**Solar field rover: product brief**

**Who needs it and why**
- Robotics teams rehearsing lunar construction need a machine that sets up solar panels unattended.
- Product: a battery-driven planetary rover with two manipulator arms, for desert trials on Earth.
- Volume: 4 a year.

**Handling work**
- Payload: 5 kg per arm, at full reach.
- Reach: at least 850 mm from the shoulder; hands work from the ground up to 1.5 m.
- Panels: 620 x 520 mm, 2.6 kg. Each has a grip tab 10 mm thick, between two ribs 22.4 mm apart.
- Other tools fit an ISO 9409-1-50-4-M6 face.
- Operators need a close view of both hands, and an overview from at least 1.7 m up.

**Driving**
- 0.5 m/s on loose sand.
- Drive and work with loaded arms on slopes up to 15 degrees, in any heading.
- Move sideways along a panel row without turning the body.
- All wheels stay on the ground with any one raised 300 mm.
- The body clears 300 mm rocks between the wheels.
- Nothing that a sharp stone can puncture.

**Size and mass**
- Width at most 2.0 m with arms drawn in and wheels at any angle.
- Height at most 2.3 m.
- Mass at most 250 kg.
- Two lashing points for the trailer, 2,000 N each.

**Power**
- 48 V on board; 3 hours at an average of 600 W.
- Battery changed in the field with hand tools.

**Safety and environment**
- Stop by a button on the rover and by radio. A stop cuts the drives, and no raised arm or load may drop.
- Dry sand, blowing dust and full sun. No vacuum.

The designer's answer:

**What the sand and the panels ask for**

I size the running gear for the full 250 kg, which is 2,450 N. On a 15 degree slope, gravity pulls back with 635 N. For loose sand I add 15 percent rolling resistance, 355 N, so the wheels must push with 990 N. The torso has to stand at the front, so I let one front wheel carry 1,000 N, and three times that in a jolt.

At the hand, 5 kg at full stretch is the governing case. A 2.6 kg panel hangs further out, but its moment is smaller.

**Four corners that turn**

Skid steering would save four drives, but it can't move sideways. I steer every wheel through ±100 degrees, so all four can stand across the body. Six wheels on bogies would climb higher steps, but they add two more driven corners. Four are enough if the sides can rock. With one wheel 300 mm up on a 1,100 mm wheelbase, that side pitches 15.8 degrees. A pivoting bar across the hull, linked to both rockers, keeps the hull at the mean angle. Each rocker then turns 7.9 degrees of its 15.

A wheel drive gives 87 N m at 120 degrees a second. For 0.5 m/s the wheel radius must exceed 239 mm; for 990 N it must stay below 351 mm. I take 275 mm, which gives 0.58 m/s and 4 x 87 / 0.275 = 1,265 N. The wheel is welded from aluminium sheet with 22 cleats, so there is no tyre to puncture.

Each wheel sits centrally under its steering axis. Turning it on the spot takes about 0.8 x 1,000 x 0.225 / 4 = 45 N m, against 91 N m rated. The wheel sweeps a radius of 282 mm, so a 1,200 mm track leaves at least 18 mm to the hull's side.

The rocker beams are 60 mm square tube. A 3,000 N jolt acts 484 mm from the weld and gives 68 MPa with a 6 mm wall. With 4 mm it would be 93 MPa, too close to what welded 6061 bears. The leg beside each wheel is a milled trough, 84 x 47 mm. The same jolt with 500 N of side push gives about 700 N m, or 128 MPa, in 6061-T6.

The rockers turn on 50 mm stub axles. Half the rover's weight acts 300 mm outside the hull wall: 368 N m, or 30 MPa in the axle. The 3 mm hull sheet couldn't hold that moment, so a 100 mm tube runs across the hull between the two axle flanges.

**One joint, three sizes**

The corners, waist and arms need 23 drives. Belts or shafts through a steering axis or a shoulder would be exposed to dust, so each joint holds its own. I design one cartridge in three sizes: frameless motor, strain wave gear, crossed roller bearing, spring-applied brake and driver board. A 13 mm bore takes the leads through the middle. There are 13 large, 4 medium and 6 small ones per rover.

Six arm axes would reach any pose, but seven let the elbow move aside while the hand holds a panel still. From shoulder lift to grip the arm measures 300 + 288 + 381 = 969 mm.

- Shoulder: the payload takes 5 x 9.81 x 0.969 = 48 N m. I allow 10 kg of arm with its centre at 0.46 m, another 45 N m. Together that is 93 N m against 103 rated.
- Elbow: 33 N m of payload and about 19 N m of forearm and hand, against 58.
- Wrist pitch: 19 N m and about 6 N m, against 32.
- Waist: with both arms stretched across a 15 degree slope, about 53 N m, against 118.

The shoulder brake holds 1.3 x 160 = 208 N m at the output, the elbow's 0.65 x 120 = 78 N m.

Each gripper has two fingers on a right- and left-hand Tr8 x 2 screw. The fingers are 22 mm wide, to lie between the tab's ribs. At 250 N of grip the screw needs about 0.43 N m. The pads press 47 mm beyond the guide rods, and the pressures at a guide's two ends act 24 mm apart, so each guide rubs with about 2 x 0.15 x 250 x 47 / 24 = 147 N. That brings the screw to 0.68 N m. A motor of 450 rpm and 0.45 N m would stall, so this one is geared down to 225 rpm and gives 0.9. With the fingers wide open, a 6 mm guide rod bends with 250 x 0.047 x 63 / 104 = 7.1 N m, or 336 MPa, which the hardened rod bears. The screw's shallow thread keeps the grip without power.

**Torso in front, battery low, cameras high**

On top of the hull the shoulders would be too high for the hands to reach the ground. I hang the torso ahead of the hull on a 160 x 120 mm box column, with the shoulders at 903 mm. This moves weight forward, so the 21 kg battery lies at the rear of the hull, on its floor, between two steel blocks of 10 kg each. Without the blocks the centre of gravity would lie 0.17 m ahead of the middle. With them I estimate it at about 0.7 m up and (222 x 0.17 - 20 x 0.4) / 242 = 0.12 m ahead. The rover then tips forward at about 31 degrees with arms hanging, and at 23 with both loaded arms stretched out.

The column also carries the mast, a 90 x 3 mm tube. Treated as a cantilever under 8 kg of cameras and servos, it sways at about 30 Hz; a 60 mm tube would come down to 16. A stereo pair sits in the bar on top, and a second pair with a depth camera sits in the head, for the hands. Four bought servos pan and tilt bar and head.

**Making four a year**

No part repays a mould. Hull, hood, cabinet and the camera bar's shell are 5052 sheet, laser-cut and bent. Housings, arm tubes and hubs are turned, and legs, brackets and cheeks milled from 6061 or 7075. Beams, column, mast and ballast are sawn stock. Wheel shoulders are spun. The curved covers are sintered PA12. Motors, strain wave gears, bearings, brakes, sensors, cameras and battery are bought.

**Leads and the stop**

Two power wires and one signal lead run from board to board through the hollow joints. Corner cables pass through tubes on the rocker beams. One thick cable hangs outside, in a loop behind the mast, with slack for pan and tilt.

The stop button and the radio stop both open a safety relay. It drops the main contactor and the line that feeds brakes and gate drivers, so every brake closes. Hold-to-run buttons on the back wall lift the brakes in groups for recovery. A raised arm then drops, and on a slope the rover rolls, so arms must be propped and wheels chocked first. A label at the buttons that says so isn't in the model yet.

**Order of work**

Cartridges are built first. Then come the welded hull with axles, differential, ballast and battery, and the rockers and corners, followed by deck, computers and hood. The waist, torso and arms go on from the column outward, with the leads threaded joint by joint. Torso covers, head and mast come last. For a battery change, six hatch screws, a plug with two screws and four screws from below free the pack, which slides out at the back.

**Check against the brief**

- Payload 5 kg: met by calculation. Shoulder and elbow have only about a tenth in hand, so the arm must be weighed.
- Reach 850 mm: met, 969 mm. Ground and 1.5 m: met from a shoulder at 903 mm.
- Panel tab and tool face: met in size. A panel held upright and outward levers at the fingers with 2.6 x 9.81 x 0.29 = 7.4 N m. On 48 mm pads a grip of 150 N would bear only 150 x 0.048 = 7.2, so the fingers grip with 250 N, which bears 12. The grip is to be tested.
- Overview: met; the mast lenses stay above 1,890 mm at full tilt. Close view: met. The head shows hands raised in front, but not on the ground: it nods 25 degrees down, and its 85 degree lenses then see the ground only from about 0.6 m ahead of the shoulders, where the grip reaches 0.35 m. There the wide-angle camera at the column's foot shows both hands, from 0.7 m away. It sits 458 mm up and 499 mm behind the grip, with the hands 213 mm to each side, so it must see 43 degrees down and 23 sideways; its lens sees 55 and 75.
- Speed: met, 0.58 m/s. The sand's resistance is to be tested.
- Slopes: torque and balance suffice for driving at 15 degrees; the wheels' hold in loose sand is to be tested. Working nose down is met by calculation, and the ballast widens the margin. Without it, the loaded arms stretched forward would bring the centre of gravity to (222 x 0.17 + 20 x 0.46 + 10 x 1.73) / 232 = 0.28 m ahead, and tipping would start at about 20 degrees, only 5 beyond the slope. With 20 kg low in the hull's tail, on both sides of the battery, it lies (232 x 0.28 - 20 x 0.4) / 252 = 0.23 m ahead, and tipping starts at about 23 degrees, 8 beyond the slope. Across the slope the wheels stand 0.6 m out, and both loaded arms stretched downhill shift the centre by about 0.08 m, so the rover tips at about 35 degrees; tail down, later still.
- Sideways travel, and one wheel up 300 mm: met.
- Rocks: met; the column's underside is at 403 mm. The drive caps hang lower, at 225 mm, but lie inside the wheels except for their last 8 mm.
- Puncture: there is no tyre, but the 2 mm tread band falls short. At 138 MPa in shear, a 3,000 N jolt can drive a hard stone's point up to 3,000 / (3.14 x 2 x 138) = 3.5 mm wide through it. The band and the wheel shoulders, which are just as thin, must get thicker before release; each added millimetre brings about 5 kg on the four wheels.
- Width: met, 1,764 mm. Height: met, 2,075 mm with the camera bar tilted.
- Mass: to be weighed. I budgeted 200 kg; the pieces add up to about 242, of which 20 are ballast, and that leaves 8 kg for leads, weld, paint and the thicker wheel sheet.
- Lashing: the eye's bars see 175 MPa when pulled straight outward; the joint to the hull wall is to be pull-tested.
- Power: 48 V is met, with 15 cells. 2 kWh against 1.8. That tenth must cover cold and ageing cells, so the run time is to be tested. Worn to the usual 80 percent, the pack holds only 1.6, so it must be replaced once it falls below 1.8, or start at 2.25. A steady climb at 0.5 m/s draws about 760 W for driving alone, before the motors' own losses, so three hours holds only for the average.
- Battery change: met.
- Stop: met by design. The two pan servos have no brakes, but they lift nothing.
- Dust: to be tested. Hood, rear cabinet and torso have no vent slots, through which dust would blow onto the boards. Joints have felt rings. The torso's foot is narrower than its covers and would leave the underside open on both sides, so a 2 mm sheet on the foot reaches out to them.
- Sun: missed. The two computers alone give off up to 75 W under the closed hood. How hot hood, cabinet and torso get inside in full sun has still to be worked out, and with it what must carry the heat off.

Two limits fall to the controller. The waist joint turns ±90 degrees but must stop at 50, before an arm meets hull or column. The head may nod less as it pans, or its jaw meets the chest.

The model that follows has no cooling yet. What the heat asks for must be in before its release; until then the computers could fail in the sun.

design.py (build123d, millimetres) builds the pieces and their assembly, and ends with product, the parts list, where each made piece names the folder of its shop programs. Its other words: bodies: what moves as one, the first standing still; joins: how the copies of a body hold; joints: a tree, each at 0 in the pose drawn; stops: copies that meet at the end of a range; loops: pins that close a linkage; couples: gears, screws, belts and cables; rolls: how it runs on the floor; cables: drawn only; order: each copy with the way it comes from, and how far; show: about six seconds of the product at work; along: threaded on before the wire is fixed; bends: pressed aside as the other moves; yearly: how many are made in a year; spec: the ratings, loads, sizes and flows of such a product; drives: what moves each axis; tools: tool points with their payload; tolerances: datums, sizes and fits that matter, by piece. Part 1 of 5:

FILE: design.py
"""GITAI R1 lunar work rover: four steered wheels on rockers, a torso with two seven-axis arms, a camera mast."""
import math
from collections import defaultdict
from contextlib import contextmanager
from dataclasses import dataclass

from build123d import *

# x points forward and y to the rover's left; the origin lies on the ground under the rocker pivots.

# ---------------------------------------------------------------- fits and fasteners
# Cap screws are class 12.9, the others 10.9; all screws and ring nuts go in with medium thread locker, and dowels with retaining compound
PRESS, RING_FIT, SLIP, BOND, LEAD_IN, EDGE_BREAK = 0.045, 0.015, 0.04, 0.1, 0.4, 0.2
PITCH = {2: 0.4, 2.5: 0.45, 3: 0.5, 4: 0.7, 5: 0.8, 6: 1, 8: 1.25, 10: 1.5}
CLEAR = {2: 2.4, 2.5: 2.9, 3: 3.4, 4: 4.5, 5: 5.5, 6: 6.6, 8: 9, 10: 11}
HEAD = {2: 3.8, 2.5: 4.5, 3: 5.5, 4: 7, 5: 8.5, 6: 10, 8: 13, 10: 16}
COUNTERBORE = {4: 8, 5: 9.5, 6: 11, 8: 14.5}
CONE_HEAD, SUNK = 2.24, 0.4  # ISO 10642 head over thread size; its depth under a round face
CLINCH_HOLE = 5.4
SHEET_EDGE = 0.3  # cut edges of sheet are broken so much by brushing, before bending, welding and coating
RING_SCREWS = (60, 120, 180, 240, 300)  # the leads pass where the sixth would be
HUB_SCREWS = range(30, 360, 30)  # a hub takes a wheel's side load too


# ---------------------------------------------------------------- joint cartridges
@dataclass(frozen=True)
class Cartridge:
    """One size of joint. z runs from the middle of the housing's web toward the output."""
    name: str
    od: float  # collar, link tube and cap
    gear: int  # strain wave frame size
    gear_d: float  # circular spline and stator
    spline_w: float
    spline_pcd: float
    spline_screw: float
    cup_l: float  # from the circular spline's outer face to the boss; a hollow wave generator has no hub beyond it
    boss_d: float
    boss_bore: float
    boss_pcd: float
    boss_screw: float
    bearing: tuple  # crossed roller: bore, outside, width
    spigot_d: float
    spigot_l: float
    stack: float
    overhang: float  # end windings
    stator_bore: float
    rotor_bore: float
    screw: float  # radial screws in housing and spigot
    boss_count: int
    motor_nm: float
    gear_nm: float  # at 2000 rpm
    dowel: float  # two in the boss, one in the spigot's face
    face_screws: range  # in the spigot's face, degrees
    face_dowel: float
    brake: str

    tail_d = property(lambda c: c.gear_d + 6)
    shield_d = property(lambda c: c.gear_d + 2)
    web_bore = property(lambda c: c.stator_bore - 0.2)  # the wave generator passes
    groove_d = property(lambda c: c.web_bore - SLIP - 2 * SHIELD_GROOVE[1])
    gauge_lead_r = property(lambda c: (c.boss_d + GAUGE_HOLE) / 2)
    neck_d = property(lambda c: c.spigot_d + 12)
    hollow_d = property(lambda c: c.bearing[0] - 7)
    lock_d = property(lambda c: c.bearing[0] - 2)
    boss_screw_l = property(lambda c: 12 if c.boss_screw > 4 else 10)
    ball_r = property(lambda c: c.od / 2 + 5)
    z_wave = property(lambda c: WEB / 2 + 0.5)
    z_wave_nut = property(lambda c: WEB / 2 + c.spline_w)
    z_nose = property(lambda c: c.z_wave_nut + NOSE_THREAD[2])
    z_boss = property(lambda c: WEB / 2 + c.cup_l)
    z_diaphragm = property(lambda c: c.z_boss - 1)
    z_bearing = property(lambda c: c.z_boss + LOCK_RING_L)
    z_nut = property(lambda c: c.z_bearing + c.bearing[2])
    z_front = property(lambda c: c.z_nut + NUT_L)
    z_link = property(lambda c: c.z_front + LABYRINTH)
    z_tip = property(lambda c: c.z_link + c.spigot_l)
    z_cheek = property(lambda c: c.z_tip + CHEEK_LID)
    z_stack = property(lambda c: -WEB / 2 - 0.5 - c.overhang)
    z_shield = property(lambda c: c.z_stack - c.stack - c.overhang - 1)
    z_rear_bearing = property(lambda c: c.z_brake + ROTOR_BEARING[2])
    z_brake = property(lambda c: c.z_shield - SHIELD_T)
    z_tail = property(lambda c: c.z_brake - BRAKE_L)
    z_shaft_end = property(lambda c: c.z_encoder + CUP_THREAD_END - TAIL_THREAD[2])
    z_encoder = property(lambda c: c.z_board + ENCODER_GAP)
    z_board = property(lambda c: c.z_tail - BOARD_LIFT)
    z_end = property(lambda c: c.z_board - 10)


WEB, LOCK_RING_L, NUT_L, SHIELD_T, COLLAR_Z, LABYRINTH, BOSS_T, FLANGE_FLOOR = 10, 4.5, 7, 4.5, 12, 0.5, 4, 8
NUT_RELIEF, FELT_T, FELT_SQUEEZE, GEAR_EFFICIENCY = 2, 3, 0.6, 0.65
ROTOR_BEARING, SLEEVE_BEARING = (20, 27, 4), (15, 21, 4)  # 6704 and 6702
INNER_SHOULDER, OUTER_SHOULDER, SPRING_L = 23, 24, 0.8  # beside a rotor bearing's two rings
SHAFT_D, SHAFT_FLAT, SHAFT_BORE, SLEEVE_D, SLEEVE_WALL = ROTOR_BEARING[0], 9.2, 16, SLEEVE_BEARING[0], 1
NOSE_THREAD, TAIL_THREAD, SLEEVE_THREAD = (19, 0.75, 4.5), (19, 0.5, 2.5), (SLEEVE_D, 0.5, 2.5)  # diameter, pitch, length
WAVE_NUT_D, SLEEVE_SEAL, SPANNER_HOLE, RUN_OUT = 29, (21, 3), 2.2, 1.4
BRAKE_D, BRAKE_L, BRAKE_PCD, BRAKE_SCREWS, BRAKE_HUB_L, BRAKE_PILOT = 56, 10, 51, 3, 4, (59, 1.5)  # the pilots' outside and length
SHIELD_SCREWS, COLLAR_DOWEL, DOWEL_L, DOWEL_DEPTH, CHEEK_LID, SEAT_LEAD_IN = (30, 150, 260), (2, 6), 10, 6, 5, 0.5
DOWEL_SLOT, DOWEL_POSITION = 0.4, 0.02  # a dowel's radial room in the flexspline; the zone of its hole in the flange
SET_SCREW, SET_SCREWS, SHIELD_GROOVE = (4, 10), (30, 150, 270), (3.1, 1)  # of the front shield; its groove's floor and depth
LEAD_HOLE, LEADS_R, MOTOR_LEADS, BRAKE_LEADS = 5.5, 25, 90, 255  # the last two in degrees
OUTPUT_RING, RING_COLLAR, MOTOR_RING = (29, 2.5), (17.5, 0.4), (30, 43.5, 1.5)  # diameters, then thickness
CUP_D, CUP_HUB_D, CUP_WEB, CUP_FLOOR = 45, 24, 1.2, OUTPUT_RING[1] + RING_COLLAR[1]
CUP_SHOULDER = CUP_FLOOR + SLEEVE_BEARING[2]
CUP_THREAD_END = CUP_SHOULDER + 0.3 + TAIL_THREAD[2]
ENCODER_BOARD, ENCODER_BOARD_R, CHIP_H, READ_GAP = (14, 15.6, 1), 15.5, 1, 0.4  # a chip with its solder
ENCODER_GAP = ENCODER_BOARD[2] + CHIP_H + READ_GAP  # from the driver board to the rings
BOARD_LIFT, SEAT_T, SEAT_BORE, SEAT_POST_D = 9, 2, 40, 5
GAUGE_W, GAUGE_T, GAUGE_HOLE = 4.5, 0.2, 1.8
BOARD_D, BOARD_HOLE, BOARD_T, MOTOR_PADS, MOTOR_PAD_PITCH, BRAKE_PLUG, GAUGE_PLUG = 64, 12, 1.6, (-7, -25.5), 4.8, (0, 27), (-2, 11)
POWER_PLUGS, SIGNAL_PLUGS = {"in": (15, -6.5), "out": (-14.4, -6.5)}, {"in": (2.5, 26, 0), "out": (-11.5, 24, 25)}  # on the driver board
BUS = ((3, -3, 0), (3, 0, 0), (3, 3, 0))  # a joint's three leads side by side: diameter and place
TRUNK = ((4.5, 3.7, 1.2), (4.5, -3.7, 1.2), (4, 2.3, -3.2), (3.5, -2.3, -3.2), (5, 0, 3.9))  # to the torso: 48 V, return, signals, Ethernet; the waist's cable
LARGE = Cartridge("Large", od=100, gear=25, gear_d=85, spline_w=10, spline_pcd=75, spline_screw=4, cup_l=31.8, boss_d=40, boss_bore=20, boss_pcd=30,
                  boss_screw=5, bearing=(60, 90, 13), spigot_d=72, spigot_l=14, stack=13, overhang=5.5, stator_bore=64, rotor_bore=51, screw=5,
                  boss_count=10, motor_nm=1.4, gear_nm=87, dowel=4, face_screws=range(-165, 165, 30), face_dowel=165, brake="Brake")
MEDIUM = Cartridge("Medium", od=88, gear=20, gear_d=70, spline_w=7.5, spline_pcd=62, spline_screw=3, cup_l=28.8, boss_d=33, boss_bore=18, boss_pcd=25,
                   boss_screw=4, bearing=(50, 80, 13), spigot_d=62, spigot_l=14, stack=10, overhang=5, stator_bore=51, rotor_bore=40, screw=5,
                   boss_count=10, motor_nm=0.75, gear_nm=52, dowel=4, face_screws=range(30, 360, 60), face_dowel=0, brake="Light brake")
SMALL = Cartridge("Small", od=74, gear=17, gear_d=60, spline_w=6.5, spline_pcd=54, spline_screw=3, cup_l=27.9, boss_d=29, boss_bore=17.5, boss_pcd=23,
                  boss_screw=3, bearing=(40, 65, 10), spigot_d=50, spigot_l=12, stack=10, overhang=4.5, stator_bore=43, rotor_bore=33, screw=4,
                  boss_count=12, motor_nm=0.5, gear_nm=31, dowel=3, face_screws=range(30, 360, 60), face_dowel=0, brake="Light brake")
HUB_D, HUB_T, HUB_PCD, HUB_PILOT, HUB_PILOT_L = 124, 12, 100, 70, 4  # output hub: six M8 on 100, pilot 70
HUB_FACE = LARGE.z_tip + HUB_T
MOUNT_R = LARGE.tail_d / 2 + 9  # plates that carry a large cartridge

# ---------------------------------------------------------------- wheels and corners
WHEELBASE, TRACK = 1100, 1200
WHEEL_D, WHEEL_W, RIM_D, RIM_T, BAND_W, SIDE_Z, SHOULDER_R, WHEEL_OPENING = 550, 225, 520, 2, 110, 108, 45, 390
RIB_D, RIB_T, CLEATS, CLEAT_T, SPOKES, DISC_Z, DISC_T = 536, 4, 22, 5, 10, 39, 6
CONE_D, CONE_H, CONE_PCD, CONE_T = 220, 60, 206, 1.5
AXLE_Z, DRIVE_X = WHEEL_D / 2, HUB_FACE - DISC_Z
CROWN_Z, CROWN_T = 560, 36
LEG_X, LEG_T, LEG_W, LEG_Z, LEG_FLOOR, LEG_PAD_Z, LID_T = 128, 47, 84, (402, 640), 10, 435, 3  # the cable duct in the leg
STEER_Z, STEER_TOP, BELL_Z, STEER_CABLE_Z = CROWN_Z + CROWN_T + HUB_FACE, 864, (624, 675), 818
LEG_DOWEL, DRIVE_PORT, WAIST_PORT = (8, 20), 7, 15  # the caps' cable ports lie so far behind the board

# ---------------------------------------------------------------- rockers and differential
PIVOT_Z, ROCK, BEAM, BEAM_WALL, BEAM_Y, BEAM_X = 752, 15, 60, 6, 515, (66, 600)
CONDUIT_D, CONDUIT_WALL, CONDUIT_X, GUSSET_T, PIVOT_BLOCK_T = 28, 2, (110, 485), 6, 70
PIVOT_BEARING, PIVOT_SEATS, PIVOT_TUBE_D, PIVOT_TUBE_Z = (50, 72, 12), (24, 223), 84, (22, 254)  # from the hull's side
AXLE_FLANGE_D, AXLE_FLANGE_T, AXLE_PCD, AXLE_THREAD, AXLE_RELIEF, AXLE_L = 110, 12, 88, 48, (45.6, 3), 248
CROSS_TUBE, CROSS_WALL, CROSS_END_T = 100, 5, 12
LINK_X, LINK_Y, BAR_Z, BAR_T, BAR_H, LEVER_T = -130, 350, 600, 20, 30, 12  # the bar inside the hull
BALL_W, BALL_D, ROD_END_L, LINK_ROD_L, WASHER_T, BAR_RELIEF = 14, 19, 43, 100, 2, 5  # M10 rod ends
SLOT_W, SLOT_SEAL, LIP_SQUEEZE = BAR_T + 8, (48, 108, 1.5), 0.4
SINTERED_BUSH_BORE = 16  # shaft diameter
SINTERED_BUSH_OD = 22  # outside diameter
SINTERED_BUSH_L = 25  # length
SINTERED_BUSH_CH = 0.4  # chamfers
PIN_D, PIN_L, CROSS_RIB_H, CROSS_RIB_T, SHELF_Z = SINTERED_BUSH_BORE, SINTERED_BUSH_L + 0.4, 110, 5, 835  # the bar's pivot

# ---------------------------------------------------------------- hull and what stands on it
HULL_X, HULL_Y, HULL_Z, HULL_T, HULL_FLANGE, FRONT_T, DECK_T = (-470, 434), 300, (528, 872), 3, 34, 5, 4
FLOOR_Z, DECK_Z, SKIN = HULL_Z[0] + HULL_T, HULL_Z[1] + DECK_T, 2
HOOD_X, HOOD_HEEL_X, HOOD_KNEE_Z, HOOD_CREASE_Z, HOOD_TOP, HOOD_RIDGE_Y = (-38, 430), 16, 1020, 1038, 1190, 74
HOOD_NOTCH, RAIL, RAIL_T, RAIL_X = ((270, 938), (170, 1018)), 25, 4, (40, 390)
CABINET_X, CABINET_Y, CABINET_TOP, CABINET_BASE_T, POST_AT, POST_D, POST_H = (-462, -330), 112, 1178, 3, (-370, 62), 50, 62
RACK_X, RACK_Y, RACK_TOP, RACK_LIP_Z, RACK_T, RACK_FOOT = (-690, -400), (-300, -134), 1192, 1040, 3, 49
BIN_X, BIN_W, BIN_H, BIN_RAIL, BIN_RAIL_X = (-672, -452), 156, 128, 25, (-540, RACK_X[1] - RACK_T)
BIN_SLIT_W, BIN_SLITS = 5, ((-637, 60, 88, 90), (-535, 28, 130, 0))  # x, height over the floor, length, slope
RACK_MIDDLE, BIN_Z = sum(RACK_Y) / 2, DECK_Z + BIN_RAIL
RACK_TIE_Z = BIN_Z - 7  # the rack's front wall is screwed to the ends of the bin's rails
EYE_X, EYE_W, EYE_T, EYE_SPAN, EYE_OPENING = 322, 54, 12, (816, 930), (34, 42)
EYE_FOOT, EYE_SCREW_Z, DOUBLER = (48, 16), (824, 854), (140, 100, 5)  # the foot sets the eye off from the hood, over a plate inside the wall
PORT_X, PORT_Z, GROMMET_D, HARNESS_D, HARNESS_Z, DECK_PORTS = 75, 830, 14, 32, 800, ((120, 45), (-420, 70))
LEAD_PORT, DECK_PORT_D, HATCH, SWITCH_Y, SWITCH_Z, SWITCH_HOLE = 12, 56, (492, 180), 150, 790, 32
WALL_UNITS = {"Main switch": SWITCH_Y, "Charging socket": -SWITCH_Y, "Towing socket": -230}  # across the back wall
RELEASES, RELEASE_PITCH = ("wheels", "waist", "left", "right"), 40  # a button for each group of brakes
BUTTON_THREAD, BUTTON_HEAD, BUTTON_D, BUTTON_DEPTH, BUTTON_NUT = (19, 1, 16), (22, 2), 14.5, 30, (22, 3)  # 19 mm panel button
BREATHER, HULL_BREATHER, CABINET_BREATHER = (32, 45, 18), (-256, 651), (-358, 1150)  # hole, head, height; y and z; x and z
BATTERY, BATTERY_X, BATTERY_PLUG, BATTERY_PLUG_AT, BATTERY_HANDLE = (270, 440, 150), -293, (40, 76, 30), (150, 70), (36, 130, 20)
BALLAST, BALLAST_X, BALLAST_Y = (138, 66, 140), -396, 257.5  # a steel block on each side of the battery
UNIT_FOOT = 4
UNITS = {  # on the deck: size, place
    "Vision computer": ((190, 160, 80), (295, 150)), "Motion controller": ((150, 110, 50), (110, 170)),
    "Brake chopper": ((160, 98, 38), (305, -190)), "Logic converter": ((160, 98, 38), (305, -70)),
    "Contactor": ((60, 60, 70), (160, -200)), "Main fuse": ((70, 40, 30), (70, -220)), "Torso fuse": ((70, 40, 30), (70, -160)),
    "Inertial sensor": ((90, 70, 60), (-305, -190)), "Junction box": ((40, 36, 32), (-328, -248)), "Stop receiver": ((90, 110, 40), (-395, -35))}
RADIO, RADIO_Z, AERIAL_PORT, RACK_VENTS_Z = (140, 130, 40), 1012, (CABINET_X[1] - 18, -CABINET_Y, 1155), (930, 955, 980)
CABINET_PORT = (RACK_X[1] + 20, -CABINET_Y, DECK_Z + 52)
COAX_PORTS, ROD_AERIAL, ROD_AERIAL_AT = [(RACK_X[1] + 12, -CABINET_Y, z) for z in (1030, 1000)], (16, 76), (-406, 97)
POWER_BOARD, POWER_BOARD_AT, POWER_HOLES, STANDOFF_L = (160, 100), (125, -70), ((-74, 0, 74), (-44, 44)), 12
POWER_STUDS, CHOPPER_X, BRANCH_Y, SIGNAL_Y, PLUG_Y = ((-68, -4), (-68, -24)), 68, 30, 42, -38
BRANCH_X = {"rear right": -50, "front right": -30, "rear left": -10, "front left": 10, "waist": 30, "mast": 50}
PLUG_X = {"CAN": -42, "torso": -16, "stop": 14, "coil": 38, "logic": 54}
RELEASE_PLUGS = {"buttons": (-32, -8), "feed": (62, -22)}

# ---------------------------------------------------------------- column, mast and camera bar
COLUMN_X, COLUMN_W, COLUMN_Z, COLUMN_WALL, COLUMN_TOP_T = (HULL_X[1], HULL_X[1] + 160), 120, (407, 1041), 4, 12
HAZARD_CAMERA, HAZARD_Z, MAST_PORT = (14, 90, 90), 458, (560, 985)
MAST_COLLAR = (89, 96, 10)  # free bore, outside, height: it is stretched over the mast
MAST_X, MAST_D, MAST_WALL, MAST_Z, FOOT_D, FOOT_H, FOOT_PCD, SEAM = 545, 90, 3, (1061, 1456, 1805), 124, 80, 107, 4
SERVO, SERVO_L, HORN_D, HORN_L, HORN_PCD, SERVO_HOLES, PAN_BORE = 54, 80, 32, 8, 22, 21, 12
CRADLE_FOOT, CRADLE_WALL, CRADLE_TOP, CRADLE_PORT_Z = 10, 5, 4, -38
BRACKET_T, TILT_Z, FORK_TOP, FORK_DROP, FORK_L, SERVO_PLATE_T, NECK_PORT_Z = 3, 72, 61, 18, 104, 4, 16  # the fork's ears clear the brake's punch
FORK_Y = SERVO_L / 2 + HORN_L
CAMERA_BAR, LENS_Y, LENS_D, CARRIER, CARRIER_WALL, BAR_PORT, BAR_LEAD = (196, 670, 104), 236, 58, (50, 600, 100), 4, (-62, -98), (-70, 80)
LEAD_LOOP = ((-64, 12, -12), (-68, 48, -32))  # the slack of the servos' lead hangs behind the neck
EAR_COVER, EAR_COVER_R, EAR_BOSS, BOOT_R, BOOT_BEND, BOOT_L, BOOT_TURN = (108, 102, 16), 46, 5, 40, 50, 36, 225
MAST_CABLE_D, MAST_GROMMET_D, CLIP_Z, CLIP_EYE, IDLER_D = 13, 20, 1478, (17, 9.5), 8
MAST_LOOP = ((-140, -125, -120), (-220, -60, 1600), (-140, -60, 1490))  # slack for full pan at full tilt; how far it hangs behind the mast
MAST_SWEEP = ((50, 70, 1090), (30, 120, 1020))  # the cable's wide bend into the column

# ---------------------------------------------------------------- torso and head; rows are z, back, front, half width, corner radius
COVER_WALL, BOSS_FLOOR, SEAL_Y, SEAL_T = 2, 4, 96, 5
WAIST_X, WAIST_Z, WAIST_PAD_T, UPRIGHT_T, UPRIGHT_TOP = 722, 616, 12, 14, 696
SHOULDER_X, SHOULDER_Y, SHOULDER_Z, SPINE_W, TORSO_FOOT_T, NECK_Z = 757, 64, 903, 48, 16, 1070  # the frame under the covers
TORSO_Z, HEAD_Z = WAIST_Z + HUB_FACE, NECK_Z + HORN_L + TILT_Z
TORSO_ROWS = [(700, 655, 790, 106, 28), (716, 655, 790, 107, 28), (755, 655, 791, 110, 28), (810, 658, 801, 103, 26), (865, 662, 817, 92, 22),
              (920, 666, 820, 90, 22), (975, 676, 816, 90, 22), (1028, 704, 805, 82, 22), (1062, 712, 801, 80, 22), (1078, 712, 801, 80, 22)]
WAIST_ROWS = [(592, 560, 783, 70, 34), (620, 560, 788, 92, 30), (660, 560, 790, 102, 28), (697, 560, 790, 105, 28)]
CROWN_ROWS = [(1168, 680, 912, 114, 72), (1186, 679, 912, 115, 72), (1204, 681, 908, 113, 72), (1221, 688, 900, 106, 68), (1233, 702, 886, 92, 58)]
VISOR_ROWS = [(1126, 698, 902, 98, 60), (1140, 689, 917, 109, 67), (1154, 683, 923, 115, 72), (1168, 680, 914, 114, 72)]
JAW_ROWS = [(1078, 838, 896, 36, 22), (1100, 790, 906, 68, 44), (1126, 698, 902, 98, 60)]
HEAD_NECK_ROWS = [(-68, -38, 38, 47.5, 14), (30, -38, 38, 47.5, 14), (46, -26, 26, 47.5, 14)]  # from the tilt axis
MAST_NECK_ROWS = [(-135, -47.6, 47.6, 47.6, 47), (-74, -50, 50, 47.6, 46), (-32, -38, 38, 47.5, 14), *HEAD_NECK_ROWS[1:]]
FACE_X, FACE_TOP, BROW_CAMERA, BROW_Z, EYE_CAMERA, EYE_Z = 870, 1226, (22, 96, 36), 1208, (28, 124, 26), 1152
TORSO_SCREW_Z, SPINE_SCREWS = (760, 1010), (60, 120, 240, 300)
CHEST_PORT, VISOR_SWEEP = (790.5, 0, 731), ((670, 1164), (800, 1126))
VISOR_LAND, VISOR_RIM = 1.5, 3  # its rims are blunt inside: their land, and the width of the swept one
EYE_Y, EYE_BARREL, HEAD_SWITCH, HEAD_SWITCH_Z = 32, (17, 51), (36, 60, 16), 1181
WAIST_TURN, SHROUD_D, SHROUD_PORT = 30, 96, 15  # the waist's hub is turned so that its screws stand between the spines
TORSO_BOARD, TORSO_BOARD_Z, TORSO_SPACER, TORSO_STUDS, TORSO_BRANCH = (140, 72), 808, 4, (-38, -22), {"left": 30, "head": 0, "right": -30}
TORSO_INLET_Y, TORSO_BRANCH_Y, TORSO_SIGNAL_Y = -26, 18, 28


# ---------------------------------------------------------------- arms
@dataclass(frozen=True)
class Bend:
    """A pitch axis: the knuckle on the roll axis before it, the cheek on its output, and the tube for the roll axis after it."""
    name: str
    joint: Cartridge
    roll: Cartridge
    reach: float  # from the web of the roll cartridge before
    start: float  # on to the tube's end
    nose: float  # radius of that end
    pad: float  # on to the cheek's pad
    web: float  # on to the web of the roll cartridge after
    offset: float = 0  # of that roll axis, toward the outside of the bend

    flat = property(lambda b: b.roll.od / 2 - 6)
    span = property(lambda b: math.hypot(b.pad, b.offset))
    lean = property(lambda b: math.degrees(math.atan2(b.offset, b.pad)))


SHOULDER = Bend("Shoulder", LARGE, MEDIUM, reach=149, start=60, nose=12, pad=84, web=160)
ELBOW = Bend("Elbow", MEDIUM, SMALL, reach=140, start=56, nose=20, pad=96, web=174, offset=30)
WRIST = Bend("Wrist", SMALL, SMALL, reach=114, start=43, nose=8, pad=66, web=142)
PAD_D, PAD_SCREWS, PAD_PORT, PAD_DOWELS, DOWEL_D, BLEND_R, DOME = 38, 8.5, 12, 13, 6, 12, 5.5  # the pads under the fairings
PASSAGE_D, CHEEK_PORT, DUCT, GROOVE_D = 22, 26, (11, 3.6), 16  # the leads' way through knuckles, cheeks, caps and fairings
SKIRT_GAP, SKIRT_SLOPE = 0.5, 28  # a fairing's rim over its tube; the elbow's runs down no steeper, to keep a blunt edge
TOOL_T, TOOL_PCD, TOOL_RECESS, TOOL_DOWEL = 13, 50, 31.5, 6  # ISO 9409-1-50-4-M6
SENSOR_D, SENSOR_L, PALM_PCD = 88, 16, 40
PALM_X, PALM_Y, PALM_FLOOR, PALM_TOP, PALM_SCREW_Z, SIDE_T = 52, 27, 10, 44, 37, 6
GRIP_MOTOR_Z, GEAR_TEETH, GEAR_W, GEAR_BACKLASH, ROD_Y, JOURNAL, NUT_D, GRIP_BUSH_D = 66, 30, 6, 0.1, 18, 6, 14, 8  # module 1
GEAR_GAP, GEAR_L, GEAR_HUB_D, GEAR_SEAT, GEAR_SCREW, GEAR_SCREW_Z = 2.5, 11, 15, JOURNAL - SLIP, (3, 5), 8  # the gears' hubs and set screws
GEAR_FLAT, GUIDE_D, GUIDE_L, ROD_L, ROD_CLIP = 2.5, 10, 36, 120, (5, 11, 0.7)  # DIN 6799: groove, outside, thickness
GRIP_SCREW_Z, GRIP_SHAFT_L = GRIP_MOTOR_Z + GEAR_TEETH, SIDE_T + GEAR_GAP + GEAR_L - 1
FINGER_T, FINGER_W, FINGER_TIP, FINGER_PAD, GRIP_STROKE, GRIP_LEAD = 14, 22, 168, (3, 20, 48), 60, 2
HAND_ROWS = [(0.5, -44, 44, 44, 43), (30, -68, 68, 44, 24), (46, -75, 75, 43, 18), (108, -75, 75, 41, 16), (117, -72, 72, 36, 14)]
HAND_PORT_Z = 84
PANEL, PANEL_CELLS, CELL, CELL_PITCH, PANEL_TAB_T, PANEL_YAW = (620, 18, 520), (6, 5), 97, 101, 10, 22
PANEL_TAB, TAB_RIB = (-57, 3), (4, 7)  # the fingers lie between the tab's ribs

# ---------------------------------------------------------------- pose and ranges, degrees
CRAB, STEER_RANGE = 90, 100
ARM_POSE = {"right": (-2, 29, -3, 84, -22, 23, 80), "left": (-10, 6, -4, 100, 0, -6, 78)}
ARM_AXES = [  # name, range, ratio, peak N m, degrees a second
    ("shoulder pitch", (-170, 170), 160, 229, 45), ("shoulder lift", (-15, 120), 160, 229, 45),
    ("upper arm roll", (-170, 170), 120, 113, 60), ("elbow", (0, 140), 120, 113, 60),
    ("forearm roll", (-170, 170), 100, 70, 90), ("wrist pitch", (-100, 100), 100, 70, 90), ("tool roll", (-170, 170), 100, 70, 90)]


# ================================================================ sketches and features that many pieces use
UP = (Align.CENTER, Align.CENTER, Align.MIN)
WORLD, FLIP = Location(), Rot(180, 0, 0)
X, Y, Z = Vector(1, 0, 0), Vector(0, 1, 0), Vector(0, 0, 1)


def turned(*points, plane=Plane.XZ, lead=LEAD_IN):
    """Half section of a round piece through (diameter, z) or (diameter, z, radius of the arc to there); square outer corners get a lead-in."""
    spots = [Vector(p[0] / 2, p[1]) for p in points]
    sense = math.copysign(1, sum(a.cross(b).Z for a, b in zip(spots, spots[1:] + spots[:1])))
    path = []
    for k, spot in enumerate(spots):
        following = (k + 1) % len(spots)
        before, after = spot - spots[k - 1], spots[following] - spot
        square = sense * before.normalized().cross(after.normalized()).Z > 0.999
        if square and spot.X > 0 and len(points[k]) == len(points[following]) == 2 and min(before.length, after.length) > 2.4 * lead > 0:
            path += [(spot - before.normalized() * lead, 0), (spot + after.normalized() * lead, 0)]
        else:
            path.append((spot, sum(points[k][2:])))
    edges = []
    for (a, _), (b, radius) in zip(path[-1:] + path, path):
        if radius:
            rise = radius - math.copysign(math.sqrt(radius ** 2 - (b - a).length ** 2 / 4), radius)
            edges.append(Edge.make_three_point_arc(a, (a + b) / 2 + (b - a).normalized().cross(Vector(0, 0, sense)) * rise, b))
        else:
            edges.append(Edge.make_line(a, b))
    return plane * Face(Wire(edges))


def ring(inside, outside, z0, z1, lead=LEAD_IN):
    return turned((inside, z0), (outside, z0), (outside, z1), (inside, z1), lead=lead)


def folded(points, t, plane):
    """Section of a bent sheet whose outer face runs counter-clockwise through points; the inside radius is 1.5 t."""
    spots = [Vector(*p) for p in points]
    ways = [(b - a).normalized() for a, b in zip(spots, spots[1:])]
    lefts = [Vector(-w.Y, w.X) for w in ways]
    edges = [Edge.make_line(spots[k], spots[k] + lefts[k] * t) for k in (0, -1)]
    for depth in (0, t):
        last = spots[0] + lefts[0] * depth
        for k, corner in enumerate(spots[1:-1]):
            angle = math.atan2(ways[k].cross(ways[k + 1]).Z, ways[k].dot(ways[k + 1]))
            radius = 2.5 * t if angle > 0 else -1.5 * t
            centre = corner - ways[k] * radius * math.tan(angle / 2) + lefts[k] * radius
            arc = [centre - n * (radius - depth) for n in (lefts[k], (lefts[k] + lefts[k + 1]).normalized(), lefts[k + 1])]
            edges += [Edge.make_line(last, arc[0]), Edge.make_three_point_arc(*arc)]
            last = arc[2]
        edges.append(Edge.make_line(last, spots[-1] + lefts[-1] * depth))
    return plane * Face(Wire(edges))


def at(point, way):
    """A place on a face: its z points out of the material."""
    return Plane(origin=point, z_dir=way).location


def radial(d, z, angles=RING_SCREWS):
    return [Rot(0, 0, a) * Pos(d / 2, 0, z) * Rot(0, 90, 0) for a in angles]


def circle(pcd, count, z, start=0, way=1):
    return [Rot(0, 0, start + k * 360 / count) * at((pcd / 2, 0, z), (0, 0, way)) for k in range(count)]


def grid(xs, ys, zs, way):
    return [at((x, y, z), way) for x in xs for y in ys for z in zs]


def both(half, middle=0):
    return middle - half, middle + half


def moved(frame, places):
    return [frame * p for p in places]


def raised(places, by):
    return [p * Pos(0, 0, by) for p in places]


def drill(places, d, depth):
    with Locations(*places):
        Hole(d / 2, depth)


def tap(places, m, depth):
    """Blind threads, drilled two pitches deeper."""
    with Locations(*places):
        Hole(m / 2, depth)
        Hole((m - PITCH[m]) / 2, depth + 2 * PITCH[m])


def countersink(places, m, depth):
    with Locations(*raised(places, 0.5)):
        CounterSinkHole(CLEAR[m] / 2, CONE_HEAD * m / 2 + SUNK + 0.5, depth + 0.5, 90)


def counterbore(places, m, sunk, depth):
    with Locations(*places):
        CounterBoreHole(CLEAR[m] / 2, COUNTERBORE[m] / 2, sunk, depth)


def make_ring(inside, outside, z0, z1, lead=0):
    with BuildPart() as part:
        revolve(ring(inside, outside, z0, z1, lead), Axis.Z)
    return part.part


# ================================================================ standard parts
def make_screw(standard, m, length):
    head = {"ISO4762": [(m, 0), (HEAD[m], 0), (HEAD[m], m), (0, m)],
            "ISO7380": [(m, 0), (1.9 * m, 0), (1.75 * m, 0.22 * m), (0.9 * m, 0.55 * m), (0, 0.55 * m)],
            "ISO10642": [(m, (1 - CONE_HEAD) * m / 2), (CONE_HEAD * m, 0), (0, 0)]}[standard]
    with BuildPart() as screw:
        revolve(turned((0, -length), (m, -length), *head, lead=0), Axis.Z)
        with BuildSketch(Plane.XY.offset(head[-1][1])):
            RegularPolygon((0.4 if standard == "ISO4762" else 0.31) * m, 6, major_radius=False)
        extrude(amount=-0.4 * m, mode=Mode.SUBTRACT)
    return screw.part


def make_set_screw(m, length):
    with BuildPart() as screw:
        revolve(ring(0, m, -length, 0, m / 8), Axis.Z)
        with BuildSketch():
            RegularPolygon(0.22 * m, 6, major_radius=False)
        extrude(amount=-0.5 * m, mode=Mode.SUBTRACT)
    return screw.part


def make_race(size, outer):
    """One ring of a rolling bearing (bore, outside, width)."""
    bore, outside, width = size
    track, back, roller = (bore + outside) / 2 + (0.1 if outer else -0.1), outside if outer else bore, min(width / 4, (outside - bore) / 9)
    with BuildPart() as race:
        revolve(turned((back, 0), (track, 0), (track, width / 2 - roller), (track + 2 * roller, width / 2), (track, width / 2 + roller),
                       (track, width), (back, width), lead=LEAD_IN if width > 5 else EDGE_BREAK), Axis.Z)
    return race.part


# ================================================================ joint cartridge
def spline_screws(c, z):
    return circle(c.spline_pcd, 12, z, 15)


def boss_screws(c, z):
    return [place for k, place in enumerate(circle(c.boss_pcd, c.boss_count, z, 0, -1)) if k % (c.boss_count // 2)]


def boss_dowels(c, z):
    return circle(c.boss_pcd, 2, z, 0, -1)


def on_spigot_face(c, z, angles, way=Z):
    return [Rot(0, 0, a) * at(((c.spigot_d + c.hollow_d) / 4, 0, z), way) for a in angles]


def spigot_dowel_hole(c, frame=WORLD):
    """In the floor of a socket that takes a spigot."""
    drill(moved(frame, on_spigot_face(c, c.z_tip, [c.face_dowel], -Z)), c.dowel + 0.1, DOWEL_L - DOWEL_DEPTH + 0.5)


def collar_dowel(c, way):
    return at((0, (c.od + c.tail_d) / 4, COLLAR_Z), way)


def collar_dowel_hole(c):
    """In the rim of a cartridge's seat."""
    drill([collar_dowel(c, Z)], COLLAR_DOWEL[0] + 0.1, COLLAR_DOWEL[1] / 2 + 0.5)


def shield_screws(c, d):
    """Unevenly spaced, so that the shield fits one way only."""
    return radial(d, c.z_shield - SHIELD_T / 2, SHIELD_SCREWS)


def brake_screws(z):
    return circle(BRAKE_PCD, BRAKE_SCREWS, z, 0, -1)


def board_screws(z):
    return circle(BRAKE_PCD, BRAKE_SCREWS, z, 180 / BRAKE_SCREWS, -1)


def lead_holes(z, *angles):
    return [Rot(0, 0, a) * Pos(LEADS_R, 0, z) for a in angles]


def cap_screws(c, d):
    return radial(d, c.z_tail + 5, (120, 240))


def make_housing(c):
    seat, tail, stator, through_web = c.bearing[1], c.tail_d - SLIP, c.gear_d + SLIP, (c.tail_d - c.web_bore) / 2 + 1
    with BuildPart() as housing:
        revolve(turned((tail, c.z_tail), (tail, COLLAR_Z), (c.od, COLLAR_Z), (c.od, c.z_front),
                       (seat + 2, c.z_front), (seat + 2, c.z_nut + NUT_RELIEF), (seat + 2.4, c.z_nut + NUT_RELIEF), (seat + 2.4, c.z_nut),  # nut thread
                       (seat, c.z_nut), (seat, c.z_bearing),  # output bearing
                       (c.gear_d, c.z_bearing), (c.gear_d, WEB / 2),  # circular spline
                       (c.web_bore, WEB / 2), (c.web_bore, -WEB / 2),  # front shield
                       (c.gear_d - 2, -WEB / 2), (c.gear_d - 2, c.z_stack), (stator, c.z_stack), (stator, c.z_shield + EDGE_BREAK),  # bonded stator
                       (stator + 2 * EDGE_BREAK, c.z_shield), (c.shield_d, c.z_shield), (c.shield_d, c.z_tail)), Axis.Z)
        drill(spline_screws(c, WEB / 2), c.spline_screw, WEB)
        drill(radial(c.tail_d, 0), c.screw, through_web)
        drill(radial(c.tail_d, 0, SET_SCREWS), SET_SCREW[0], through_web)
        drill(cap_screws(c, c.tail_d), 2.5, 4)
        countersink(shield_screws(c, c.tail_d), 2, 3)
        drill([collar_dowel(c, -Z)], COLLAR_DOWEL[0], COLLAR_DOWEL[1] / 2 + 2)
    return housing.part


def make_bearing_nut(c):
    thread, felt = c.bearing[1] + 2, c.spigot_d + 7
    with BuildPart() as nut:
        revolve(turned((felt, 0), (thread, 0), (thread, NUT_L), (c.spigot_d + 0.6, NUT_L), (c.spigot_d + 0.6, 3.5), (felt, 3.5)), Axis.Z)
        drill(circle((felt + thread) / 2 - 0.5, 2, NUT_L, 90), SPANNER_HOLE, SPANNER_HOLE)
    return nut.part


def make_felt_ring(c):
    return make_ring(c.spigot_d - 2 * FELT_SQUEEZE, c.spigot_d + 7, 0, FELT_T)


def make_output_flange(c):
    """Its floor carries the joint's torque from the flexspline to the spigot."""
    seat, pilot, floor = c.bearing[0], c.boss_bore - SLIP, c.z_bearing + FLANGE_FLOOR
    relief, z_relief = c.lock_d - 1.6, c.z_bearing - 0.5
    with BuildPart() as flange:
        revolve(turned((pilot, c.z_boss - 3), (pilot, c.z_boss), (c.lock_d, c.z_boss), (c.lock_d, z_relief),  # thread of the lock ring
                       (relief, z_relief), (relief, z_relief + NUT_RELIEF), (seat, z_relief + NUT_RELIEF), (seat, c.z_nut), (c.spigot_d - SLIP, c.z_nut),
                       (c.spigot_d - SLIP, c.z_tip), (c.hollow_d, c.z_tip), (c.hollow_d, floor), (SLEEVE_D + BOND, floor),
                       (SLEEVE_D + BOND, c.z_boss - 3)), Axis.Z)
        tap(boss_screws(c, c.z_boss), c.boss_screw, c.boss_screw_l - BOSS_T + 1.5)
        drill(boss_dowels(c, c.z_boss) + on_spigot_face(c, c.z_tip, [c.face_dowel]), c.dowel, DOWEL_DEPTH + 2)
        drill(spigot_screws(c, c.spigot_d, HUB_SCREWS if c is LARGE else RING_SCREWS), c.screw, 11)  # for a knuckle, hub or tool flange
        tap(on_spigot_face(c, c.z_tip, c.face_screws), c.screw, 13)  # for a cheek
        drill([Pos(c.gauge_lead_r, 0, floor)], GAUGE_HOLE, floor - c.z_boss)  # for a gauge's lead, before it gets its plug; closed with sealant
    return flange.part


def spigot_screws(c, d, angles=RING_SCREWS):
    return radial(d, c.z_link + c.spigot_l / 2, angles)


def make_lock_ring(c):
    """Clamps the output bearing's inner ring, and so takes the joint's tilting moment."""
    with BuildPart() as nut:
        revolve(ring(c.lock_d, c.lock_d + 10, 0, LOCK_RING_L), Axis.Z)
        drill(circle(c.lock_d + 5, 2, 0, 90, -1), SPANNER_HOLE, SPANNER_HOLE)
    return nut.part


def make_rotor_shaft(c):
    """A nut at each end clamps what sits there against a bearing's shoulder."""
    end, seat, drum, waist = SHAFT_D - SLIP, SHAFT_D + 0.01, c.rotor_bore - SLIP, INNER_SHOULDER
    front, rear, back = -ROTOR_BEARING[2], c.z_rear_bearing, c.z_stack - c.stack
    nose, tail = c.z_wave_nut - RUN_OUT, c.z_shaft_end + TAIL_THREAD[2] + RUN_OUT
    with BuildPart() as shaft:
        revolve(turned((SHAFT_BORE, c.z_shaft_end), (TAIL_THREAD[0], c.z_shaft_end), (TAIL_THREAD[0], tail), (end, tail), (end, c.z_brake),
                       (seat, c.z_brake + LEAD_IN), (seat, rear), (waist, rear),
                       (waist, back - 1.5), (drum + 2, back - 1.5), (drum + 2, back), (drum, back), (drum, c.z_stack - 2), (waist, c.z_stack - 2),
                       (waist, front), (seat, front), (seat, -LEAD_IN),
                       (end, 0), (end, nose), (NOSE_THREAD[0], nose), (NOSE_THREAD[0], c.z_nose), (SHAFT_BORE, c.z_nose)), Axis.Z)
        with Locations(Pos(SHAFT_FLAT + 2, 0, c.z_wave), Pos(SHAFT_FLAT + 2, 0, c.z_brake) * FLIP):
            Box(4, 16, 16, align=UP, mode=Mode.SUBTRACT)  # flats for wave generator and brake
    return shaft.part


def make_wave_spacer():
    """The wave generator's shoulder, on the front bearing's inner ring."""
    return make_ring(SHAFT_D, INNER_SHOULDER, 0, LARGE.z_wave, EDGE_BREAK)


def make_front_shield(c):
    """Goes in with the rotor, and guides its magnets through the stator. Its bearing floats on the wave spring; set screws draw its groove into place."""
    rim, seat, (floor, depth) = c.web_bore - SLIP, ROTOR_BEARING[1], SHIELD_GROOVE
    with BuildPart() as shield:
        revolve(turned((seat, -WEB / 2), (rim, -WEB / 2), (rim, -floor / 2 - depth), (c.groove_d, -floor / 2), (c.groove_d, floor / 2), (rim, floor / 2 + depth),
                       (rim, WEB / 2), (OUTER_SHOULDER, WEB / 2), (OUTER_SHOULDER, SPRING_L), (seat, SPRING_L), lead=0.3), Axis.Z)
    return shield.part


def make_wave_nut():
    """Clamps the wave generator, and carries the lip seal that keeps the gear's grease out of the rotor's bore."""
    (thread, _, length), (seal_d, seal_w) = NOSE_THREAD, SLEEVE_SEAL
    floor = length + 0.5
    with BuildPart() as nut:
        revolve(turned((thread, 0), (WAVE_NUT_D, 0), (WAVE_NUT_D, floor + seal_w), (seal_d, floor + seal_w), (seal_d, floor), (thread, floor)), Axis.Z)
        drill(circle((seal_d + WAVE_NUT_D) / 2, 2, floor + seal_w, 90), SPANNER_HOLE, SPANNER_HOLE)
    return nut.part


def make_sleeve_seal():
    outside, width = SLEEVE_SEAL
    with BuildPart() as seal:
        revolve(turned((SLEEVE_D + 1, 0), (outside, 0), (outside, width), (outside - 2, width), (outside - 2, 1), (SLEEVE_D + 2.4, 1), (SLEEVE_D + 1.4, width),
                       (SLEEVE_D - 0.4, width - 0.5), lead=0), Axis.Z)
    return seal.part


def make_shield(c):
    """Rear end shield. Its bearing takes the rotor's thrust both ways, between the shoulder in front and the brake, which is piloted behind."""
    seat, rim, hub, (pilot_d, pilot_l) = ROTOR_BEARING[1], c.shield_d - SLIP, c.z_rear_bearing + 2, BRAKE_PILOT
    with BuildPart() as shield:
        revolve(turned((seat, c.z_brake), (BRAKE_D, c.z_brake), (BRAKE_D, c.z_brake - pilot_l), (pilot_d, c.z_brake - pilot_l), (pilot_d, c.z_brake),
                       (rim, c.z_brake), (rim, c.z_shield - EDGE_BREAK), (rim - 2 * EDGE_BREAK, c.z_shield), (seat + 5, c.z_shield), (seat + 5, hub),
                       (OUTER_SHOULDER, hub), (OUTER_SHOULDER, c.z_rear_bearing), (seat, c.z_rear_bearing), lead=0.3), Axis.Z)
        drill(brake_screws(c.z_brake), 2.5, SHIELD_T)
        tap(shield_screws(c, rim), 2, 5.5)
        drill(lead_holes(c.z_shield, MOTOR_LEADS), LEAD_HOLE, SHIELD_T)
    return shield.part


def make_cable_sleeve(c):
    """Ground for the lip seal and for its bearing; the output's encoder ring is screwed on its end."""
    return make_ring(SLEEVE_D - 2 * SLEEVE_WALL, SLEEVE_D, c.z_encoder + 0.5, c.z_bearing + FLANGE_FLOOR, 0.3)


def make_output_encoder_ring():
    """Its collar lies on the sleeve bearing's inner ring, which sets its face level with the motor ring's."""
    (outside, t), bore, collar = OUTPUT_RING, SLEEVE_D - 2 * SLEEVE_WALL, RING_COLLAR[0]
    with BuildPart() as target:
        revolve(turned((bore, 0), (outside, 0), (outside, t), (collar, t), (collar, CUP_FLOOR), (SLEEVE_D, CUP_FLOOR), (SLEEVE_D, 0.5), (bore, 0.5), lead=0), Axis.Z)
    return target.part


def make_encoder_cup():
    """The nut of the rotor's tail. It carries the motor's encoder ring, and the bearing that centres the sleeve."""
    (inner, outer, t), thread, seat, back = MOTOR_RING, TAIL_THREAD[0], SLEEVE_BEARING[1], CUP_FLOOR + CUP_WEB
    hub = BOARD_LIFT - ENCODER_GAP + BRAKE_L - BRAKE_HUB_L
    with BuildPart() as cup:
        revolve(turned((outer + SLIP, 0.5), (CUP_D, 0.5), (CUP_D, back), (CUP_HUB_D, back), (CUP_HUB_D, hub), (SHAFT_D, hub), (SHAFT_D, CUP_THREAD_END),
                       (thread, CUP_THREAD_END), (thread, CUP_SHOULDER), (seat, CUP_SHOULDER), (seat, CUP_FLOOR), (inner, CUP_FLOOR), (inner, t),
                       (outer + SLIP, t), lead=EDGE_BREAK), Axis.Z)
        drill(circle((CUP_HUB_D + inner) / 2, 2, back, 90), SPANNER_HOLE, CUP_WEB)
    return cup.part


def board_seat_section():
    pilot_d, pilot_l = BRAKE_PILOT
    return turned((SEAT_BORE, -BOARD_LIFT), (pilot_d, -BOARD_LIFT), (pilot_d, pilot_l), (BRAKE_D, pilot_l), (BRAKE_D, 0), (SEAT_BORE, 0), lead=0.3)


def make_board_seat():
    """Piloted on the brake, under the brake's own screws; the driver board is screwed to its three posts."""
    with BuildPart() as seat:
        revolve(board_seat_section(), Axis.Z)
        split(bisect_by=Plane.XY.offset(-SEAT_T))
        with Locations(*board_screws(0)):
            Cylinder(SEAT_POST_D / 2, BOARD_LIFT, align=UP)
        tap(board_screws(-BOARD_LIFT), 2.5, 5.5)
        drill(brake_screws(-SEAT_T), CLEAR[2.5], SEAT_T)
        drill(lead_holes(0, MOTOR_LEADS, BRAKE_LEADS), LEAD_HOLE, SEAT_T)
    return seat.part


def make_driver_board():
    """Parts on both sides; the encoder board is soldered flat on its underside."""
    with BuildPart() as board:
        revolve(ring(BOARD_HOLE, BOARD_D, 0, BOARD_T, 0), Axis.Z)
        drill(board_screws(0), 2.7, BOARD_T)
        drill([Pos(MOTOR_PADS[0] + MOTOR_PAD_PITCH * k, MOTOR_PADS[1], BOARD_T) for k in range(3)], 1.5, BOARD_T)
    return board.part


def make_encoder_board():
    """Lifts the two read chips to their gap, so that the rings turn well clear of the driver board's other parts."""
    with BuildPart() as board:
        with Locations((0, ENCODER_BOARD_R)):
            Box(*ENCODER_BOARD, align=UP)
    return board.part


def make_circular_spline(c):
    with BuildPart() as spline:
        revolve(ring(2.54 * c.gear + 0.1, c.gear_d - 0.02, WEB / 2, WEB / 2 + c.spline_w), Axis.Z)
        drill(spline_screws(c, WEB / 2 + c.spline_w), CLEAR[c.spline_screw], c.spline_w)
    return spline.part


def make_flexspline(c):
    """The flange's pilot centres it; the dowels lie in short radial slots, close on both flanks, and take torque only."""
    teeth, mouth = 2.54 * c.gear - 0.3, c.z_wave
    with BuildPart() as cup:
        revolve(turned((teeth, mouth), (teeth, c.z_diaphragm), (c.boss_d, c.z_diaphragm), (c.boss_d, c.z_boss), (c.boss_bore, c.z_boss),
                       (c.boss_bore, c.z_boss - BOSS_T), (c.boss_d, c.z_boss - BOSS_T), (c.boss_d, c.z_diaphragm - 0.6), (teeth - 1.4, c.z_diaphragm - 0.6),
                       (teeth - 1.4, mouth), lead=0), Axis.Z)
        drill(boss_screws(c, c.z_boss - BOSS_T), CLEAR[c.boss_screw], BOSS_T)
        with BuildSketch(Plane.XY.offset(c.z_boss)), PolarLocations(c.boss_pcd / 2, 2):
            SlotCenterToCenter(DOWEL_SLOT, c.dowel)
        extrude(amount=-BOSS_T, mode=Mode.SUBTRACT)
    return cup.part


def flat_in_bore(z):
    return Pos(SHAFT_FLAT + SLIP + 0.5, 0, z) * Face.make_rect(1, 8)


def make_wave_generator(c):
    with BuildPart() as generator:
        revolve(ring(SHAFT_D, 2.54 * c.gear - 2, c.z_wave, WEB / 2 + c.spline_w), Axis.Z)
        extrude(flat_in_bore(c.z_wave + 0.5), c.spline_w - 1.5)
    return generator.part


def make_stator(c):
    front, back, inner, outer = c.z_stack, c.z_stack - c.stack, c.stator_bore + 2.6, c.gear_d - 4
    with BuildPart() as stator:
        revolve(ring(c.stator_bore, c.gear_d, back, front), Axis.Z)
        revolve(ring(inner, outer, back - c.overhang, front + c.overhang, 1), Axis.Z)  # windings
    return stator.part


def make_magnet_ring(c):
    return make_ring(c.rotor_bore, c.stator_bore - 1.2, c.z_stack - c.stack, c.z_stack, LEAD_IN)

def make_brake_body():
    outside, coil_bore = BRAKE_D - SLIP, CUP_HUB_D + 1
    with BuildPart() as body:
        revolve(turned((coil_bore, -BRAKE_L), (outside, -BRAKE_L), (outside, 0), (OUTER_SHOULDER, 0), (OUTER_SHOULDER, -1.8),  # counter plate
                       (43, -1.8), (43, -3.7), (coil_bore, -3.7), lead=EDGE_BREAK), Axis.Z)
        drill(brake_screws(-BRAKE_L), CLEAR[2.5], BRAKE_L)
        drill([Rot(0, 0, MOTOR_LEADS) * Pos(LEADS_R + 1, 0)], 8, BRAKE_L)
    return body.part


def make_brake_disc():
    with BuildPart() as disc:
        revolve(ring(SHAFT_D, INNER_SHOULDER, -BRAKE_HUB_L, 0, EDGE_BREAK), Axis.Z)
        revolve(ring(INNER_SHOULDER, 42, -3.5, -2, 0), Axis.Z)
        extrude(flat_in_bore(0.5 - BRAKE_HUB_L), BRAKE_HUB_L - 1)
    return disc.part


def make_torque_gauge(c):
    """Its grids go all round the flexspline's diaphragm, so that the wave's ripple cancels; the output bearing keeps the tilting moment off it."""
    return make_ring(c.boss_d + 1, c.boss_d + 1 + 2 * GAUGE_W, c.z_diaphragm, c.z_diaphragm + GAUGE_T)


def hub_screws(z=HUB_FACE, way=1):
    return circle(HUB_PCD, 6, z, 30, way)


def make_output_hub():
    """Turns a large spigot into a flange, for a wheel, a steering crown or the torso."""
    c, top = LARGE, HUB_FACE + HUB_PILOT_L
    with BuildPart() as hub:
        revolve(turned((c.spigot_d, c.z_link), (c.neck_d, c.z_link), (c.neck_d, c.z_tip), (HUB_D, c.z_tip), (HUB_D, HUB_FACE),
                       (HUB_PILOT - 0.2, HUB_FACE), (HUB_PILOT - 0.2, top), (c.hollow_d, top), (c.hollow_d, c.z_tip), (c.spigot_d, c.z_tip)), Axis.Z)
        countersink(spigot_screws(c, c.neck_d, HUB_SCREWS), c.screw, 8)
        drill(hub_screws(), 8, HUB_T)
        spigot_dowel_hole(c)
    return hub.part


def make_cap(c):
    """Covers a cartridge's board; the leads come up from the knuckle's groove under a blister."""
    rim, end, blister, duct = -land(c), c.z_end - COVER_WALL, c.od + 4, c.tail_d + 2 * DUCT[1] + 1
    strip = lambda width: Pos(c.od / 2, 0) * Box(c.od, width, 4 * c.od, mode=Mode.PRIVATE)
    with BuildPart() as swelling:
        revolve(turned((0, end), (c.od - 10, end), (blister, end + 7), (blister, rim), (0, rim), lead=0), Axis.Z)
        add(strip(DUCT[0] + 2 * COVER_WALL), mode=Mode.INTERSECT)
    with BuildPart() as way:
        revolve(turned((0, c.z_end), (duct - 12, c.z_end), (duct, c.z_end + 6), (duct, rim), (0, rim), lead=0), Axis.Z)
        add(strip(DUCT[0]), mode=Mode.INTERSECT)
    with BuildPart() as cap:
        revolve(turned((0, end), (c.od - 16, end), (c.od, end + 8, 8), (c.od, rim), (0, rim)), Axis.Z)
        add(swelling.part)
        revolve(turned((0, c.z_end), (c.tail_d - 7, c.z_end), (c.tail_d + 0.4, c.z_end + 4), (c.tail_d + 0.4, rim), (0, rim), lead=0), Axis.Z, mode=Mode.SUBTRACT)
        add(way.part, mode=Mode.SUBTRACT)
        countersink(cap_screws(c, c.od), 2.5, 8)
    return cap.part


def land(c):
    """Half the width of a knuckle's ring."""
    return round(math.sqrt(c.ball_r ** 2 - (c.od / 2 + 1.5) ** 2))


# ================================================================ wheel: z along the axle, away from the leg
def make_tread_band():
    with BuildPart() as band:
        revolve(ring(RIM_D - 2 * RIM_T, RIM_D, -BAND_W / 2, BAND_W / 2, 0), Axis.Z)
    return band.part


def make_tread_rib():
    return make_ring(RIM_D - 16, RIB_D, 0, RIB_T)


def make_wheel_shoulder():
    flat, start = RIM_D - 2 * SHOULDER_R, BAND_W / 2 + RIB_T
    with BuildPart() as shoulder:
        revolve(turned((RIM_D, start), (RIM_D, SIDE_Z - SHOULDER_R), (flat, SIDE_Z, SHOULDER_R), (WHEEL_OPENING, SIDE_Z), (WHEEL_OPENING, SIDE_Z - RIM_T),
                       (flat, SIDE_Z - RIM_T), (RIM_D - 2 * RIM_T, SIDE_Z - SHOULDER_R, RIM_T - SHOULDER_R), (RIM_D - 2 * RIM_T, start), lead=0), Axis.Z)
    return shoulder.part


def make_cleat():
    with BuildPart() as cleat:
        with BuildSketch(Plane.XZ):
            RectangleRounded(WHEEL_D, WHEEL_W + 6, SHOULDER_R + 16)
            RectangleRounded(RIM_D, 2 * SIDE_Z, SHOULDER_R, mode=Mode.SUBTRACT)
            with Locations(*[(0, z) for z in both((BAND_W + RIB_T) / 2)]):
                Rectangle(RIB_D + 0.4, RIB_T + 1, mode=Mode.SUBTRACT)
            with Locations((WHEEL_D / 2, 0)):
                Rectangle(2 * SHOULDER_R, WHEEL_W, mode=Mode.INTERSECT)
        extrude(amount=CLEAT_T / 2, both=True)
    return cleat.part


def make_spoke_disc():
    with BuildPart() as disc:
        with BuildSketch() as outline:
            with BuildLine(mode=Mode.PRIVATE) as sweep_line:
                ThreePointArc((126, 0), (174, 28), (208, 84))
            Circle(RIM_D / 2 - RIM_T)
            with PolarLocations(0, SPOKES):
                SlotArc(sweep_line.edge(), 14, mode=Mode.SUBTRACT)
            Circle(HUB_PILOT / 2 + 0.1, mode=Mode.SUBTRACT)
        extrude(outline.sketch, DISC_T)
        drill(hub_screws(DISC_T), CLEAR[8], DISC_T)
        drill(circle(CONE_PCD, 3, DISC_T), 4, DISC_T)
    return disc.part


def cone_inside():
    with BuildLine(mode=Mode.PRIVATE) as inside:
        FilletPolyline((0, CONE_H), (45, CONE_H), (75, 40), (93, 0), (CONE_D / 2, 0), radius=6)
    return inside.wire()


def make_hub_cone():
    section = Face(cone_inside().offset_2d(CONE_T, side=Side.LEFT))
    with BuildPart() as cone:
        revolve(Plane.XZ * section, Axis.Z)
        drill(circle(CONE_PCD, 3, CONE_T), CLEAR[4], CONE_T)
    return cone.part


# ================================================================ corner: z up the steering axis, x toward the leg
def crown_screws(x):
    return grid([x], both(26), both(9, CROWN_Z + CROWN_T / 2), X)


def leg_pad_screws(x):
    return grid([x], both(18), both(14, LEG_PAD_Z), X)


def crown_dowels(x):
    return grid([x], both(32), [CROWN_Z + CROWN_T / 2], X)


def leg_pad_dowels(x):
    return grid([x], both(19), [LEG_PAD_Z], X)


def lid_screws(x):
    return grid([x], both(30), (LEG_Z[0] + 6, LEG_Z[1] - 6), X)


WHEEL_DRIVE = Pos(DRIVE_X, 0, AXLE_Z) * Rot(0, -90, 0)


def keyhole(radius, width, *reaches, blend=11):
    """A disc with an arm along x to each reach."""
    with BuildSketch() as outline:
        Circle(radius)
        for reach in reaches:
            with Locations((reach / 2, 0)):
                Rectangle(abs(reach), width)
        fillet([v for v in outline.vertices() if abs(math.hypot(v.X, v.Y) - radius) < 0.01 and abs(v.Y) > 1], blend)
    return outline.sketch


def make_crown():
    top = CROWN_Z + CROWN_T
    with BuildPart() as crown:
        extrude(Pos(0, 0, CROWN_Z) * keyhole(HUB_D / 2, LEG_W, LEG_X), CROWN_T)
        drill([Pos(0, 0, top)], HUB_PILOT, HUB_PILOT_L + 1)
        drill([Pos(0, 0, top)], HUB_PILOT - 6, CROWN_T - 6)
        counterbore(hub_screws(CROWN_Z, -1), 8, CROWN_T - 19, CROWN_T)
        tap(crown_screws(LEG_X), 8, 15)
        drill(crown_dowels(LEG_X), LEG_DOWEL[0], LEG_DOWEL[1] - LEG_FLOOR + 4)
        drill([at((LEG_X, 0, CROWN_Z + CROWN_T / 2), X)], GROMMET_D, LEG_X)
    return crown.part


def make_leg():
    height, middle = LEG_Z[1] - LEG_Z[0], sum(LEG_Z) / 2
    with BuildPart() as leg:
        with BuildSketch(Plane.YZ.offset(LEG_X)), Locations((0, middle)):
            RectangleRounded(LEG_W, height, 6)
        extrude(amount=LEG_T)
        with BuildSketch(Plane.YZ.offset(LEG_X + LEG_FLOOR)), Locations((0, middle)):
            RectangleRounded(LEG_W - 10, height - 24, 9)
        extrude(amount=LEG_T, mode=Mode.SUBTRACT)
        drill(crown_screws(LEG_X + LEG_FLOOR) + leg_pad_screws(LEG_X + LEG_FLOOR), CLEAR[8], LEG_FLOOR)
        drill(crown_dowels(LEG_X + LEG_FLOOR) + leg_pad_dowels(LEG_X + LEG_FLOOR), LEG_DOWEL[0], LEG_FLOOR)
        drill([at((LEG_X + LEG_FLOOR, 0, CROWN_Z + CROWN_T / 2), X)], GROMMET_D, LEG_FLOOR)
        drill([at((LEG_X + LEG_T / 2, 0, LEG_Z[0]), -Z)], GROMMET_D, 13)
        tap(lid_screws(LEG_X + LEG_T), 4, 9)
    return leg.part
